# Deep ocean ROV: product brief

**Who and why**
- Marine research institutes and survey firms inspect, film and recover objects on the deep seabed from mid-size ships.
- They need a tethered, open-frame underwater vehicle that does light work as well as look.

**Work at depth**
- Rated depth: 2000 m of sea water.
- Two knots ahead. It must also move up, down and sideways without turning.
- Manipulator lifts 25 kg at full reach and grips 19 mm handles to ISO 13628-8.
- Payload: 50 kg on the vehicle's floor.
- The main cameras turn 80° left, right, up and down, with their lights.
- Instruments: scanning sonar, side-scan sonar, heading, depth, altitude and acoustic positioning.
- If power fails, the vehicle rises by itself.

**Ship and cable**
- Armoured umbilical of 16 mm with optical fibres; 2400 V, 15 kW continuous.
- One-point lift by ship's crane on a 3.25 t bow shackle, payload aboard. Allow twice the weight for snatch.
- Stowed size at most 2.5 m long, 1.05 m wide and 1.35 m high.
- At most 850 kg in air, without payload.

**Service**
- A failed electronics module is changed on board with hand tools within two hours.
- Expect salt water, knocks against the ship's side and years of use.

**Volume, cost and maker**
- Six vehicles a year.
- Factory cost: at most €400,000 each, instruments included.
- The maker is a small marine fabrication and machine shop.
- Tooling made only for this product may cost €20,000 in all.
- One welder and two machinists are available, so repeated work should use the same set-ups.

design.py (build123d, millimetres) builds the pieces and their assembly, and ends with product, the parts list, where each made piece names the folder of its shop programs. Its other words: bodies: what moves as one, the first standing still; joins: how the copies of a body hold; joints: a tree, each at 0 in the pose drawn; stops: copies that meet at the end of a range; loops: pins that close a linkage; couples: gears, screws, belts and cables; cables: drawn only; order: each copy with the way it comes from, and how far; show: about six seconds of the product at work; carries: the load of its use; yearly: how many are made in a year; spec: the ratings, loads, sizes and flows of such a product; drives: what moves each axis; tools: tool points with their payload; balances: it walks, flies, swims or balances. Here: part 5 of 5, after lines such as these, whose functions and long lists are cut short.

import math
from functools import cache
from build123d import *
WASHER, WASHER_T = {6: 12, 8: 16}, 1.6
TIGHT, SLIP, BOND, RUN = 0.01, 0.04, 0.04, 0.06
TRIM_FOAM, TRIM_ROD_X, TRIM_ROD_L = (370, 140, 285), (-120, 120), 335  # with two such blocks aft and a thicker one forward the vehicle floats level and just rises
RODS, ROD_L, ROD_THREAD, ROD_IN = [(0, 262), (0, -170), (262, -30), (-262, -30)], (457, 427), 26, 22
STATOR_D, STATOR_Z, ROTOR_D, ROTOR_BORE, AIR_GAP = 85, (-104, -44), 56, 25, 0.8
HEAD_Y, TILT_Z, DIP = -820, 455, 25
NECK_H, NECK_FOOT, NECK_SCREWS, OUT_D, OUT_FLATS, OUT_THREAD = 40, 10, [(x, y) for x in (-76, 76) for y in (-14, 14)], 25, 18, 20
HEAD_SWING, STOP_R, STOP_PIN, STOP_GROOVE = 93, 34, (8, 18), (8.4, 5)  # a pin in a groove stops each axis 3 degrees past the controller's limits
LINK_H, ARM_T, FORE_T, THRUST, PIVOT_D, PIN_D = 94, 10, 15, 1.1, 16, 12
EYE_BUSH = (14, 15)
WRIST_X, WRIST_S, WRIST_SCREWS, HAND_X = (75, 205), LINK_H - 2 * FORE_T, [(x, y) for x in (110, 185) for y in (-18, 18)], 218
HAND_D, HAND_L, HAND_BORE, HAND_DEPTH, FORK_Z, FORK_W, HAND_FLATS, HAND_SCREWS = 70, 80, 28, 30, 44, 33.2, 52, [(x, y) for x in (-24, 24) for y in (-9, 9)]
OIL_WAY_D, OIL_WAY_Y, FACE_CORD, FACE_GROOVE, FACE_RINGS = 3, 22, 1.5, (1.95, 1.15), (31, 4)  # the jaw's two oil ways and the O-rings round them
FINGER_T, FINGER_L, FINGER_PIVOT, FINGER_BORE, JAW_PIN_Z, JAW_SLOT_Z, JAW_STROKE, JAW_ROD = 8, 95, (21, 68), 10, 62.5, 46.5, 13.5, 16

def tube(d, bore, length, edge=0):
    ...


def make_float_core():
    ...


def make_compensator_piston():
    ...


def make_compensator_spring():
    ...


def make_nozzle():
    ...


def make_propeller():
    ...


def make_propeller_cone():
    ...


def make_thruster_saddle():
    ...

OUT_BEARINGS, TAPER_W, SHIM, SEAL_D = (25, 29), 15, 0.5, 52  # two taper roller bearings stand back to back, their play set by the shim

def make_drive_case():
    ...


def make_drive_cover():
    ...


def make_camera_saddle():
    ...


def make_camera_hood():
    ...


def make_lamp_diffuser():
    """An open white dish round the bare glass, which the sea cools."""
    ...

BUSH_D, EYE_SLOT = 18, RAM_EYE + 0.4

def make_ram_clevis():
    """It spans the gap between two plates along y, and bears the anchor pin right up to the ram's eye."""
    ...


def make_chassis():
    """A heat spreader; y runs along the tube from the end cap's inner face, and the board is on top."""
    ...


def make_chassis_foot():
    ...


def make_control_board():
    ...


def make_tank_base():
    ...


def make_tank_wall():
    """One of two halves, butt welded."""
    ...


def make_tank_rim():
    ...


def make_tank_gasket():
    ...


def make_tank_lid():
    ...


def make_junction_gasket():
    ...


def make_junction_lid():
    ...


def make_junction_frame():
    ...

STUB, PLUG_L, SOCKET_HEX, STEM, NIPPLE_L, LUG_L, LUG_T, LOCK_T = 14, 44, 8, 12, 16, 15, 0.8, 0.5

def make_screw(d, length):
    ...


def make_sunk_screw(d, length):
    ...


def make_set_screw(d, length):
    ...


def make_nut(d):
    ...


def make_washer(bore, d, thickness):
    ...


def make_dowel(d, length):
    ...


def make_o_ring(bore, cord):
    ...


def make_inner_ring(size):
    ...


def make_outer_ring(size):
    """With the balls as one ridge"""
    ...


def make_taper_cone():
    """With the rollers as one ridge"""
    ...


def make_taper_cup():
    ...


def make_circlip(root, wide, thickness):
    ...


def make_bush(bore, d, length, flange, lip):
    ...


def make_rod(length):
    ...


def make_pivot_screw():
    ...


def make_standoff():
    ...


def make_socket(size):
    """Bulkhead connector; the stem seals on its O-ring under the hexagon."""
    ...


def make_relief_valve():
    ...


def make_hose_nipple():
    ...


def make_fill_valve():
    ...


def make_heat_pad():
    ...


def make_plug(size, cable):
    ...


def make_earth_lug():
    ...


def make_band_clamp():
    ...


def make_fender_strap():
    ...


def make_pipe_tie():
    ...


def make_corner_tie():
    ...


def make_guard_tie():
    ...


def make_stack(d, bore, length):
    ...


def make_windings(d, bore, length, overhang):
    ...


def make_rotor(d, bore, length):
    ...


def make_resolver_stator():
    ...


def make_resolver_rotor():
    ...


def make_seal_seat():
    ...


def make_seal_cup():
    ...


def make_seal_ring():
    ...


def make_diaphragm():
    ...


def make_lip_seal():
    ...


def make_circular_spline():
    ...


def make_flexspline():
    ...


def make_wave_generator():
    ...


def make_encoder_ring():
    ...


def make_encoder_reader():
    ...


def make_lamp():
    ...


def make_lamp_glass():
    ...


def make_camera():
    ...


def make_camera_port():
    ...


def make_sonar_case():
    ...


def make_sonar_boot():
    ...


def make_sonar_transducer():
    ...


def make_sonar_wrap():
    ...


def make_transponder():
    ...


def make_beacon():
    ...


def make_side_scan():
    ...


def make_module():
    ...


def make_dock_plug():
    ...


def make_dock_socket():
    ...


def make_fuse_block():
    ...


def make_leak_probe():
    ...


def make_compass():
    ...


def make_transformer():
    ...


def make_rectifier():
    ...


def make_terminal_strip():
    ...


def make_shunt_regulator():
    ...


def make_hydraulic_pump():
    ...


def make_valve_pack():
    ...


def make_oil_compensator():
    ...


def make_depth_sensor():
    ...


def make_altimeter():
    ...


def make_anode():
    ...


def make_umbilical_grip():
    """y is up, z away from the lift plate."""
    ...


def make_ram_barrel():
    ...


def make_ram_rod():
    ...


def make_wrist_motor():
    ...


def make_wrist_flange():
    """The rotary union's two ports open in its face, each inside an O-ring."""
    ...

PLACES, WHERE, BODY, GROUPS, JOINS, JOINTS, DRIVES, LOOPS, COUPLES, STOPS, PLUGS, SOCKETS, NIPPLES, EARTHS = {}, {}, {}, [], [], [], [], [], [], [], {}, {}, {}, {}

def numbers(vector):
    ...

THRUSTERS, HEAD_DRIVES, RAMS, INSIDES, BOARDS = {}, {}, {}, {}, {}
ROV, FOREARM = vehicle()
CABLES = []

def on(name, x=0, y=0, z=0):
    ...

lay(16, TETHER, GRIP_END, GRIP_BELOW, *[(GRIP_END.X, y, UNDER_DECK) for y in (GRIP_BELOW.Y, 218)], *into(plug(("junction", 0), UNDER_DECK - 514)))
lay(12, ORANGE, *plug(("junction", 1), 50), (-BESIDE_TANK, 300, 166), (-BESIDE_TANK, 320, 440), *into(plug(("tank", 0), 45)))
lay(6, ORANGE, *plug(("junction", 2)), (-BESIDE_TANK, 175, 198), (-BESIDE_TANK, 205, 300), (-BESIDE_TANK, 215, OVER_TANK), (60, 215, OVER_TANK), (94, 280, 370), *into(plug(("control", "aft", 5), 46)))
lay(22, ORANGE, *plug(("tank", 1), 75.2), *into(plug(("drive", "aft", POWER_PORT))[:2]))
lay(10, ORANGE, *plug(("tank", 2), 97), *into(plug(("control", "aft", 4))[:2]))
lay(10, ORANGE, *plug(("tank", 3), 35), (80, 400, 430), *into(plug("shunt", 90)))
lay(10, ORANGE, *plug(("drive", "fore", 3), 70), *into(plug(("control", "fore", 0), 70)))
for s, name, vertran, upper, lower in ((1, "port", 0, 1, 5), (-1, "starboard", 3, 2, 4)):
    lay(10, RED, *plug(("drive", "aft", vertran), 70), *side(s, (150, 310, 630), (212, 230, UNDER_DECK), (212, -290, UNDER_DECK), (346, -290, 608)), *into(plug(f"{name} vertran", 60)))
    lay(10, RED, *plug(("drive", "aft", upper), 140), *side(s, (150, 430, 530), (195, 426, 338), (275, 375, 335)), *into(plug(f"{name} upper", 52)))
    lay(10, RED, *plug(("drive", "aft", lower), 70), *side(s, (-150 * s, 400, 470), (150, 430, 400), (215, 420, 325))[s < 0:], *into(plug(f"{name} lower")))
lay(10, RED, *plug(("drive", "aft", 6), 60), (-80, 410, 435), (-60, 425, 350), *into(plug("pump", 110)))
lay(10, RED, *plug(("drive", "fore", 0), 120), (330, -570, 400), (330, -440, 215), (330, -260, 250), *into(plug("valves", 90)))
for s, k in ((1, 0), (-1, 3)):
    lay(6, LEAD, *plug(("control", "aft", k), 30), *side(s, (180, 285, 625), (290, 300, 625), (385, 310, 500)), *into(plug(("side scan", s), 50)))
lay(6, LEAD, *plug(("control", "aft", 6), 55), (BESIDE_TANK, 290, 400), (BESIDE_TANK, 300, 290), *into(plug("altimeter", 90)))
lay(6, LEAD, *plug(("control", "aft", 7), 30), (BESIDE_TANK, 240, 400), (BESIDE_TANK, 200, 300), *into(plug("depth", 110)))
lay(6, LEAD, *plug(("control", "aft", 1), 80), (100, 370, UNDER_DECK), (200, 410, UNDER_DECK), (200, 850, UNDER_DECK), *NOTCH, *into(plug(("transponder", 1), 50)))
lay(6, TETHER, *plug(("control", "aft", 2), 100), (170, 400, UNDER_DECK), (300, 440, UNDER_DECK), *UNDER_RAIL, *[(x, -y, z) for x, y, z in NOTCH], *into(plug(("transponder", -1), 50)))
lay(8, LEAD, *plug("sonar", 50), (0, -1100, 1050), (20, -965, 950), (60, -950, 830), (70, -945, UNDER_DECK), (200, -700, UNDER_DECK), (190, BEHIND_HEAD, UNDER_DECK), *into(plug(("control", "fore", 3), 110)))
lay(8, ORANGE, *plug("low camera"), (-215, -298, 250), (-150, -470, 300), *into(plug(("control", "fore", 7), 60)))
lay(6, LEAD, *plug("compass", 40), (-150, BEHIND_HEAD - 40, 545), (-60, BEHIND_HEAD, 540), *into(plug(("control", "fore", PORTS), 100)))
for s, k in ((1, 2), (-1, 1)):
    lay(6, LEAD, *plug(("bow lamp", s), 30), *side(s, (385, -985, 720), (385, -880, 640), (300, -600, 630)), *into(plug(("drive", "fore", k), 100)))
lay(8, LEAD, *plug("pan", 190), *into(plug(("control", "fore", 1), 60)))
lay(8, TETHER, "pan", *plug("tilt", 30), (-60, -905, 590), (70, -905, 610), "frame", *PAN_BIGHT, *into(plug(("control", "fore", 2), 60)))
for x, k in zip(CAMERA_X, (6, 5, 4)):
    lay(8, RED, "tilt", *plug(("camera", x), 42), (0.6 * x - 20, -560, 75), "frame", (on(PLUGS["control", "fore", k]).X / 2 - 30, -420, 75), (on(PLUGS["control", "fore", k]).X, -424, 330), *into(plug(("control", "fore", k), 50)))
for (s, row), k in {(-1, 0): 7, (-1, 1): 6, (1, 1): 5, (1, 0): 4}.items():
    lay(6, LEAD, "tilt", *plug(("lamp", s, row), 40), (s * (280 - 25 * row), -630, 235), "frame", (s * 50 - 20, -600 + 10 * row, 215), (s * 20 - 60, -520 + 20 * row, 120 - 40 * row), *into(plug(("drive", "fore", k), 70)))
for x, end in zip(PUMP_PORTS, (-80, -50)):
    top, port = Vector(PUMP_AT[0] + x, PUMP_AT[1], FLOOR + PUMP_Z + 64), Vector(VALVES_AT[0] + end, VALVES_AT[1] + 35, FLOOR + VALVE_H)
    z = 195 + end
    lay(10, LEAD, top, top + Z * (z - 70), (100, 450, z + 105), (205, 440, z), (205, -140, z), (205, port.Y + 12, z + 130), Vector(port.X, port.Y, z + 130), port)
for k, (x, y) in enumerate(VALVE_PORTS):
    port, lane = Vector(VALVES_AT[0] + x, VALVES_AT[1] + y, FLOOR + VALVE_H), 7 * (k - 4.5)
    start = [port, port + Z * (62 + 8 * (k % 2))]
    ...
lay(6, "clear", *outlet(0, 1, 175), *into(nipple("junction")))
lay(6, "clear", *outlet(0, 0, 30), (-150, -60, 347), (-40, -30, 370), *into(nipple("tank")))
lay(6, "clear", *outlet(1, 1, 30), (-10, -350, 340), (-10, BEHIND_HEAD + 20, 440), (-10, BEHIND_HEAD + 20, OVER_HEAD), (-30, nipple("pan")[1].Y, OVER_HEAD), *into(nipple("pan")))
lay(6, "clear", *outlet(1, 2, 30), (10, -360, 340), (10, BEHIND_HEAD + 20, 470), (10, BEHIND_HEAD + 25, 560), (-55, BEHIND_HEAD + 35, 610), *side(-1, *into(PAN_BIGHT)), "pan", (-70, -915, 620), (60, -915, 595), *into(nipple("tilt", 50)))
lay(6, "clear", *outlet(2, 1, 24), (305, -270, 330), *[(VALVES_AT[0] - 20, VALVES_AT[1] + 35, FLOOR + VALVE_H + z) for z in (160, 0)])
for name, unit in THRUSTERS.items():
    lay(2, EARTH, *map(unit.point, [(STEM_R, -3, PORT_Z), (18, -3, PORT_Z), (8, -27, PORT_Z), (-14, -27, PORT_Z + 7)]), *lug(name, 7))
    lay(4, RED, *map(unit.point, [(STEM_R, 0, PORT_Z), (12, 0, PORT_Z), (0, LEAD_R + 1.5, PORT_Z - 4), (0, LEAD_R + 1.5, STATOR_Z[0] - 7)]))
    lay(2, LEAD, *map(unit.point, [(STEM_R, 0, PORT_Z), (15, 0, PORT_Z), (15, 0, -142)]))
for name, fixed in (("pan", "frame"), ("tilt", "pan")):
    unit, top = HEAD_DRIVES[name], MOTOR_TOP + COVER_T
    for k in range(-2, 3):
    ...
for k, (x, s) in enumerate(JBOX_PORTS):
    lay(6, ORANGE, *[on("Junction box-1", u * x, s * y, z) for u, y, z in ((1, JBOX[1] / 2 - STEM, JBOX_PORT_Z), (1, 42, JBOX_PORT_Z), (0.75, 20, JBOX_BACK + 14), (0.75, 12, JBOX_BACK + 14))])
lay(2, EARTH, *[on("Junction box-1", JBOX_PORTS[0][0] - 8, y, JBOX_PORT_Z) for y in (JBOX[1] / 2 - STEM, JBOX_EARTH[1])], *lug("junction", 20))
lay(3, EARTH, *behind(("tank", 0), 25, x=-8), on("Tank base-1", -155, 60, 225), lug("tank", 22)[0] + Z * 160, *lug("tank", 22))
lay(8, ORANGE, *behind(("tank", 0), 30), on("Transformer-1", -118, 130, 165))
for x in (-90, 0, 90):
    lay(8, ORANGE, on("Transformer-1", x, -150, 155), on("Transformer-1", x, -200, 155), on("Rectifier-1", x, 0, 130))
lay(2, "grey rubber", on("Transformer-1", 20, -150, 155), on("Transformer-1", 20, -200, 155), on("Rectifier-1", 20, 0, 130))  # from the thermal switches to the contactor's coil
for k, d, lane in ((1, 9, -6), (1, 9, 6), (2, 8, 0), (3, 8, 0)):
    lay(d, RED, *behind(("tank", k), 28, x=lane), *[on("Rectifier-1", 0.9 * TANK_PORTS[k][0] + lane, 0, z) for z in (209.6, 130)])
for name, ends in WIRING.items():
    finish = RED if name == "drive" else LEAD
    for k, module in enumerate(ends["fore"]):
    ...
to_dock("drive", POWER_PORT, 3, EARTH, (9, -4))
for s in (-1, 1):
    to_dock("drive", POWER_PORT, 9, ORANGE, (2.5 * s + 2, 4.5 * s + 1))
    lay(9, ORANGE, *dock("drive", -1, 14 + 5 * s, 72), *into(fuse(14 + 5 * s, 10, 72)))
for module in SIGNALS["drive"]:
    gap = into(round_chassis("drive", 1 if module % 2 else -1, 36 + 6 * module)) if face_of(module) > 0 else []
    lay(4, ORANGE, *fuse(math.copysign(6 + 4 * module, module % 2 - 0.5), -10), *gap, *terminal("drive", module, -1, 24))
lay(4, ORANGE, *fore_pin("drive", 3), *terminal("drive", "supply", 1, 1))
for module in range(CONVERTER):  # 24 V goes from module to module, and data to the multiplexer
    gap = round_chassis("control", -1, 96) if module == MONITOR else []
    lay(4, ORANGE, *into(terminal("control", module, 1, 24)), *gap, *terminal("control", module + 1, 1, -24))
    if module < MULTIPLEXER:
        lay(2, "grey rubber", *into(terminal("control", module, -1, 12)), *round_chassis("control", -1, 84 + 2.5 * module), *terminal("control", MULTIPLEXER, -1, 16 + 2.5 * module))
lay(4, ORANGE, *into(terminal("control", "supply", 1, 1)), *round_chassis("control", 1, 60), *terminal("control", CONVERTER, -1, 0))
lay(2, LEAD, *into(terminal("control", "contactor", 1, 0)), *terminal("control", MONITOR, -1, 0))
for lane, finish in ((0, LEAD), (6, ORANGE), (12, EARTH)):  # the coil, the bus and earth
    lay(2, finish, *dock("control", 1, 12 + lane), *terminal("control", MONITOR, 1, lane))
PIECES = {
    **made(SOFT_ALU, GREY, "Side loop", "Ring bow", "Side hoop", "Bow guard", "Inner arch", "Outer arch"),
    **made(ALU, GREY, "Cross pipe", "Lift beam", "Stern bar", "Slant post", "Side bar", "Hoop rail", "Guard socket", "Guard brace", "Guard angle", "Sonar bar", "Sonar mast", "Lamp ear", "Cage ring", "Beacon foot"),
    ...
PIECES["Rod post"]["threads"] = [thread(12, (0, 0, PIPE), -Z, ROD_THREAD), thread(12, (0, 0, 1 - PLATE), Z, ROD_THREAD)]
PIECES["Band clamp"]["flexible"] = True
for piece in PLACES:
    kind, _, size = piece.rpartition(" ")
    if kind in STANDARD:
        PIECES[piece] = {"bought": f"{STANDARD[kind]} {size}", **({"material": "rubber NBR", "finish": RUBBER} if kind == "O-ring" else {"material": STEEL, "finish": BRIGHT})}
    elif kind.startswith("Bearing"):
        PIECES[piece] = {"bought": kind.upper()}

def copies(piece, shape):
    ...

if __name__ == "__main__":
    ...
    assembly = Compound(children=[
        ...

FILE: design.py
        *copies("Drive case", make_drive_case()),  # Drive case
        *copies("Drive cover", make_drive_cover()),  # Drive cover
        *copies("Ram clevis", make_ram_clevis()),  # Ram clevis
        *copies("Nozzle", make_nozzle()),  # Nozzle
        *copies("Propeller", make_propeller()),  # Propeller
        *copies("Propeller cone", make_propeller_cone()),  # Propeller cone
        *copies("Thruster saddle", make_thruster_saddle()),  # Thruster saddle
        *copies("Camera saddle", make_camera_saddle()),  # Camera saddle
        *copies("Camera hood", make_camera_hood()),  # Camera hood
        *copies("Compensator piston", make_compensator_piston()),  # Compensator piston
        *copies("Lamp diffuser", make_lamp_diffuser()),  # Lamp diffuser
        *copies("Compensator spring", make_compensator_spring()),  # Compensator spring
        *copies("Chassis", make_chassis()),  # Chassis
        *copies("Chassis foot", make_chassis_foot()),  # Chassis foot
        *copies("Tank base", make_tank_base()),  # Tank base
        *copies("Tank wall", make_tank_wall()),  # Tank wall
        *copies("Tank rim", make_tank_rim()),  # Tank rim
        *copies("Tank lid", make_tank_lid()),  # Tank lid
        *copies("Tank gasket", make_tank_gasket()),  # Tank gasket
        *copies("Junction gasket", make_junction_gasket()),  # Junction gasket
        *copies("Junction lid", make_junction_lid()),  # Junction lid
        *copies("Junction frame", make_junction_frame()),  # Junction frame
        *copies("Control board", make_control_board()),  # Control board
        *copies("Float core", make_float_core()),  # Float core
        *copies("Thruster stator", make_stack(STATOR_D, ROTOR_D + 2 * AIR_GAP, STATOR_Z[1] - STATOR_Z[0])),  # Thruster stator
        *copies("Thruster windings", make_windings(STATOR_D, ROTOR_D + 2 * AIR_GAP, STATOR_Z[1] - STATOR_Z[0], 7)),  # Thruster windings
        *copies("Thruster rotor", make_rotor(ROTOR_D, ROTOR_BORE, STATOR_Z[1] - STATOR_Z[0])),  # Thruster rotor
        *copies("Resolver stator", make_resolver_stator()),  # Resolver stator
        *copies("Resolver rotor", make_resolver_rotor()),  # Resolver rotor
        *copies("Seal seat", make_seal_seat()),  # Seal seat
        *copies("Seal cup", make_seal_cup()),  # Seal cup
        *copies("Seal ring", make_seal_ring()),  # Seal ring
        *copies("Diaphragm", make_diaphragm()),  # Diaphragm
        *copies("Head stator", make_stack(50, 35, 14)),  # Head stator
        *copies("Head windings", make_windings(50, 35, 14, 4)),  # Head windings
        *copies("Head rotor", make_rotor(33.8, 26, 14)),  # Head rotor
        *copies("Circular spline", make_circular_spline()),  # Circular spline
        *copies("Flexspline", make_flexspline()),  # Flexspline
        *copies("Wave generator", make_wave_generator()),  # Wave generator
        *copies("Encoder ring", make_encoder_ring()),  # Encoder ring
        *copies("Encoder reader", make_encoder_reader()),  # Encoder reader
        *copies("Lip seal", make_lip_seal()),  # Lip seal
        *copies("Circlip 25", make_circlip(23.9, 3, 1.2)),  # Circlip 25
        *copies("Taper cone", make_taper_cone()),  # Taper cone
        *copies("Taper cup", make_taper_cup()),  # Taper cup
        *copies("Shim ring", make_washer(OUT_D + 0.1, 35, SHIM)),  # Shim ring
        *copies("Cup screw", make_screw(5, 10)),  # Cup screw
        *copies("Circlip 12", make_circlip(11.5, 2, 1)),  # Circlip 12
        *copies("Idler bush", make_bush(OUT_D, 28, 16.5, 35, 1.5)),  # Idler bush
        *copies("Pivot bush", make_bush(PIVOT_D, BUSH_D, 12, 24, 1)),  # Pivot bush
        *copies("Finger bush", tube(FINGER_BORE, 8 + RUN, FINGER_T, 0.3)),  # Finger bush
        *copies("Eye bush", tube(EYE_BUSH[0], PIN_D + RUN, EYE_BUSH[1], 0.3)),  # Eye bush
        *copies("Pivot screw", make_pivot_screw()),  # Pivot screw
        *copies("Ram barrel", make_ram_barrel()),  # Ram barrel
        *copies("Ram rod", make_ram_rod()),  # Ram rod
        *copies("Wrist motor", make_wrist_motor()),  # Wrist motor
        *copies("Wrist flange", make_wrist_flange()),  # Wrist flange
        *copies("Lamp", make_lamp()),  # Lamp
        *copies("Lamp glass", make_lamp_glass()),  # Lamp glass
        *copies("Camera", make_camera()),  # Camera
        *copies("Camera port", make_camera_port()),  # Camera port
        *copies("Sonar case", make_sonar_case()),  # Sonar case
        *copies("Sonar boot", make_sonar_boot()),  # Sonar boot
        *copies("Sonar transducer", make_sonar_transducer()),  # Sonar transducer
        *copies("Sonar wrap", make_sonar_wrap()),  # Sonar wrap
        *copies("Band clamp", make_band_clamp()),  # Band clamp
        *copies("Transponder", make_transponder()),  # Transponder
        *copies("Beacon", make_beacon()),  # Beacon
        *copies("Side scan", make_side_scan()),  # Side scan
        *copies("Depth sensor", make_depth_sensor()),  # Depth sensor
        *copies("Altimeter", make_altimeter()),  # Altimeter
        *copies("Hydraulic pump", make_hydraulic_pump()),  # Hydraulic pump
        *copies("Valve pack", make_valve_pack()),  # Valve pack
        *copies("Oil compensator", make_oil_compensator()),  # Oil compensator
        *copies("Transformer", make_transformer()),  # Transformer
        *copies("Rectifier", make_rectifier()),  # Rectifier
        *copies("Shunt regulator", make_shunt_regulator()),  # Shunt regulator
        *copies("Terminal strip", make_terminal_strip()),  # Terminal strip
        *copies("Servo amplifier", make_module()),  # Servo amplifier
        *copies("Head amplifier", make_module()),  # Head amplifier
        *copies("Lamp dimmer", make_module()),  # Lamp dimmer
        *copies("Fibre multiplexer", make_module()),  # Fibre multiplexer
        *copies("Converter", make_module()),  # Converter
        *copies("Side scan receiver", make_module()),  # Side scan receiver
        *copies("Compass", make_compass()),  # Compass
        *copies("Socket", make_socket(16)),  # Socket
        *copies("Plug", make_plug(16, 10)),  # Plug
        *copies("Power plug", make_plug(30, 22.2)),  # Power plug
        *copies("Power socket", make_socket(30)),  # Power socket
        *copies("High-voltage socket", make_socket(30)),  # High-voltage socket
        *copies("High-voltage plug", make_plug(30, 16.2)),  # High-voltage plug
        *copies("Fibre socket", make_socket(16)),  # Fibre socket
        *copies("Fibre plug", make_plug(16, 10)),  # Fibre plug
        *copies("Relief valve", make_relief_valve()),  # Relief valve
        *copies("Dock plug", make_dock_plug()),  # Dock plug
        *copies("Dock socket", make_dock_socket()),  # Dock socket
        *copies("Fuse block", make_fuse_block()),  # Fuse block
        *copies("Leak probe", make_leak_probe()),  # Leak probe
        *copies("Insulation monitor", make_module()),  # Insulation monitor
        *copies("Earth lug", make_earth_lug()),  # Earth lug
        *copies("Lock washer", make_washer(4.3, 8, LOCK_T)),  # Lock washer
        *copies("Hose nipple", make_hose_nipple()),  # Hose nipple
        *copies("Fill valve", make_fill_valve()),  # Fill valve
        *copies("Oil way plug", make_set_screw(5, 8)),  # Oil way plug
        *copies("Collar plug", make_fill_valve()),  # Collar plug
        *copies("Propeller screw", make_screw(6, 30)),  # Propeller screw
        *copies("Level pin", make_dowel(6, 60)),  # Level pin
        *copies("Heat pad", make_heat_pad()),  # Heat pad
        *copies("Umbilical grip", make_umbilical_grip()),  # Umbilical grip
        *copies("Anode", make_anode()),  # Anode
        *copies("Standoff", make_standoff()),  # Standoff
        *copies("Fender strap", make_fender_strap()),  # Fender strap
        *copies("Pipe tie", make_pipe_tie()),  # Pipe tie
        *copies("Corner tie", make_corner_tie()),  # Corner tie
        *copies("Guard tie", make_guard_tie()),  # Guard tie
        *copies("Washer M8 large", make_washer(8.4, 24, 2)),  # Washer M8 large
        *copies("Washer M12 large", make_washer(13, 37, 3)),  # Washer M12 large
        *copies("Hanger rod", make_rod(ROD_L[0])),  # Hanger rod
        *copies("Float rod", make_rod(ROD_L[1])),  # Float rod
        *copies("Trim rod", make_rod(TRIM_ROD_L)),  # Trim rod
        *copies("Washer M6", make_washer(6.4, WASHER[6], WASHER_T)),  # Washer M6
        *copies("Screw M6x65", make_screw(6, 65)),  # Screw M6x65
        *copies("Screw M8x16", make_screw(8, 16)),  # Screw M8x16
        *copies("Screw M4x8", make_screw(4, 8)),  # Screw M4x8
        *copies("Screw M6x16", make_screw(6, 16)),  # Screw M6x16
        *copies("Screw M6x25", make_screw(6, 25)),  # Screw M6x25
        *copies("Washer M8", make_washer(8.4, WASHER[8], WASHER_T)),  # Washer M8
        *copies("Screw M8x25", make_screw(8, 25)),  # Screw M8x25
        *copies("Nut M12", make_nut(12)),  # Nut M12
        *copies("Screw M4x12", make_screw(4, 12)),  # Screw M4x12
        *copies("Screw M8x30", make_screw(8, 30)),  # Screw M8x30
        *copies("O-ring 185x3.5", make_o_ring(185, 3.5)),  # O-ring 185x3.5
        *copies("Screw M5x16", make_screw(5, 16)),  # Screw M5x16
        *copies("Screw M4x10", make_screw(4, 10)),  # Screw M4x10
        *copies("Screw M3x6", make_screw(3, 6)),  # Screw M3x6
        *copies("Screw M6x35", make_screw(6, 35)),  # Screw M6x35
        *copies("Screw M8x110", make_screw(8, 110)),  # Screw M8x110
        *copies("Bearing 6202 inner", make_inner_ring(6202)),  # Bearing 6202 inner
        *copies("Bearing 6202 outer", make_outer_ring(6202)),  # Bearing 6202 outer
        *copies("Bearing 6203 inner", make_inner_ring(6203)),  # Bearing 6203 inner
        *copies("Bearing 6203 outer", make_outer_ring(6203)),  # Bearing 6203 outer
        *copies("O-ring 80x3", make_o_ring(80, 3)),  # O-ring 80x3
        *copies("Sunk screw M5x16", make_sunk_screw(5, 16)),  # Sunk screw M5x16
        *copies("Screw M4x20", make_screw(4, 20)),  # Screw M4x20
        *copies("Screw M5x25", make_screw(5, 25)),  # Screw M5x25
        *copies("Dowel 5x32", make_dowel(5, 32)),  # Dowel 5x32
        *copies("Sunk screw M4x20", make_sunk_screw(4, 20)),  # Sunk screw M4x20
        *copies("Screw M8x50", make_screw(8, 50)),  # Screw M8x50
        *copies("Screw M10x25", make_screw(10, 25)),  # Screw M10x25
        *copies("Screw M16x60", make_screw(16, 60)),  # Screw M16x60
        *copies("Nut M16", make_nut(16)),  # Nut M16
        *copies("Set screw M5x10", make_set_screw(5, 10)),  # Set screw M5x10
        *copies("Screw M6x20", make_screw(6, 20)),  # Screw M6x20
        *copies("Screw M6x40", make_screw(6, 40)),  # Screw M6x40
        *copies("Sunk screw M8x25", make_sunk_screw(8, 25)),  # Sunk screw M8x25
        *copies("O-ring 16x2", make_o_ring(16, 2)),  # O-ring 16x2
        *copies("O-ring 24x2", make_o_ring(24, 2)),  # O-ring 24x2
        *copies("O-ring 31x1.5", make_o_ring(31, 1.5)),  # O-ring 31x1.5
        *copies("O-ring 4x1.5", make_o_ring(4, 1.5)),  # O-ring 4x1.5
        *copies("Screw M6x45", make_screw(6, 45)),  # Screw M6x45
        *copies("Dowel 6x32", make_dowel(6, 32)),  # Dowel 6x32
        *copies("Dowel 8x50", make_dowel(8, 50)),  # Dowel 8x50
        *copies("Set screw M4x6", make_set_screw(4, 6)),  # Set screw M4x6
        *copies("Dowel 12x90", make_dowel(12, 90)),  # Dowel 12x90
        *copies("Set screw M5x8", make_set_screw(5, 8)),  # Set screw M5x8
        *copies("Screw M10x40", make_screw(10, 40)),  # Screw M10x40
        *copies("O-ring 78x3", make_o_ring(78, 3)),  # O-ring 78x3
        *copies("Screw M3x10", make_screw(3, 10)),  # Screw M3x10
        *copies("Screw M3x12", make_screw(3, 12)),  # Screw M3x12
        *copies("Bearing 6800 inner", make_inner_ring(6800)),  # Bearing 6800 inner
        *copies("Bearing 6800 outer", make_outer_ring(6800)),  # Bearing 6800 outer
        *copies("Set screw M3x5", make_set_screw(3, 5)),  # Set screw M3x5
        *copies("Screw M4x55", make_screw(4, 55)),  # Screw M4x55
        *copies("Sunk screw M5x20", make_sunk_screw(5, 20)),  # Sunk screw M5x20
        *copies("Screw M8x20", make_screw(8, 20)),  # Screw M8x20
        *copies("Screw M5x20", make_screw(5, 20)),  # Screw M5x20
        *copies("Dowel 8x18", make_dowel(*STOP_PIN)),  # Dowel 8x18
        *copies("Screw M6x12", make_screw(6, 12)),  # Screw M6x12
        *copies("Screw M8x70", make_screw(8, 70)),  # Screw M8x70
        *copies("Nut M6", make_nut(6)),  # Nut M6
    ])


def pose(seconds, turned_by, **joints):
    return {"move": {**dict.fromkeys(THRUSTERS, turned_by), "sonar": turned_by / 6, **joints}, "seconds": seconds}

product = {
    "name": "Deep-ocean ROV",
    "yearly": 6,
    "balances": True,
    "pieces": PIECES,
    "bodies": {body: [name for name, b in BODY.items() if b == body] for body in dict.fromkeys(["frame", *BODY.values()])},
    "joins": JOINS,
    "joints": JOINTS,
    "stops": STOPS,
    "loops": LOOPS,
    "couples": COUPLES,
    "drives": DRIVES,
    "tools": [{"on": "Jaw body-1", "at": numbers(FOREARM.point((HAND_X + FINGER_PIVOT[1] + FINGER_L - 15, 0, 0))), "payload_kg": 25}],
    "cables": CABLES,
    "order": GROUPS + ROV.steps,
    "carries": [{"on": ["Floor plate-1"], "newtons": 500}],  # the payload; further slabs under the floats make up for its weight in water
    "show": [
        pose(1.5, 720, pan=-40, tilt=-DIP, slew=0, shoulder=90, elbow=0, wrist=0, jaw=0),
        pose(1.5, 1440, pan=35, tilt=-DIP, slew=-15, shoulder=90, elbow=130, wrist=0, jaw=JAW_STROKE),
        {"light": True, "seconds": 0.3},
        pose(1.2, 2160, pan=10, tilt=10, slew=2, shoulder=80, elbow=130, wrist=180, jaw=JAW_STROKE),
        pose(0.6, 2520, pan=10, tilt=10, slew=2, shoulder=80, elbow=130, wrist=180, jaw=0),
        pose(1.2, 3240, pan=0, tilt=-10, slew=-18, shoulder=85, elbow=70, wrist=360, jaw=0),
    ],
    "spec": {
        "size": [940, 2263, 1202], "grams": 758000, "volts": 2400, "watts": 15000, "ip": 68,  # with oil and cables
        "flows": [  # the way to the jaw's rod side; the other oil runs in hoses and bought units
            {"of": "oil", "bar": 60, "in": numbers(on("Jaw body-1", 0, OIL_WAY_Y, 2)), "out": numbers(on("Jaw body-1", 0, -HAND_BORE / 2 + 1.5, HAND_DEPTH - 3)), "bore": 2.5},
        ],
    },
}
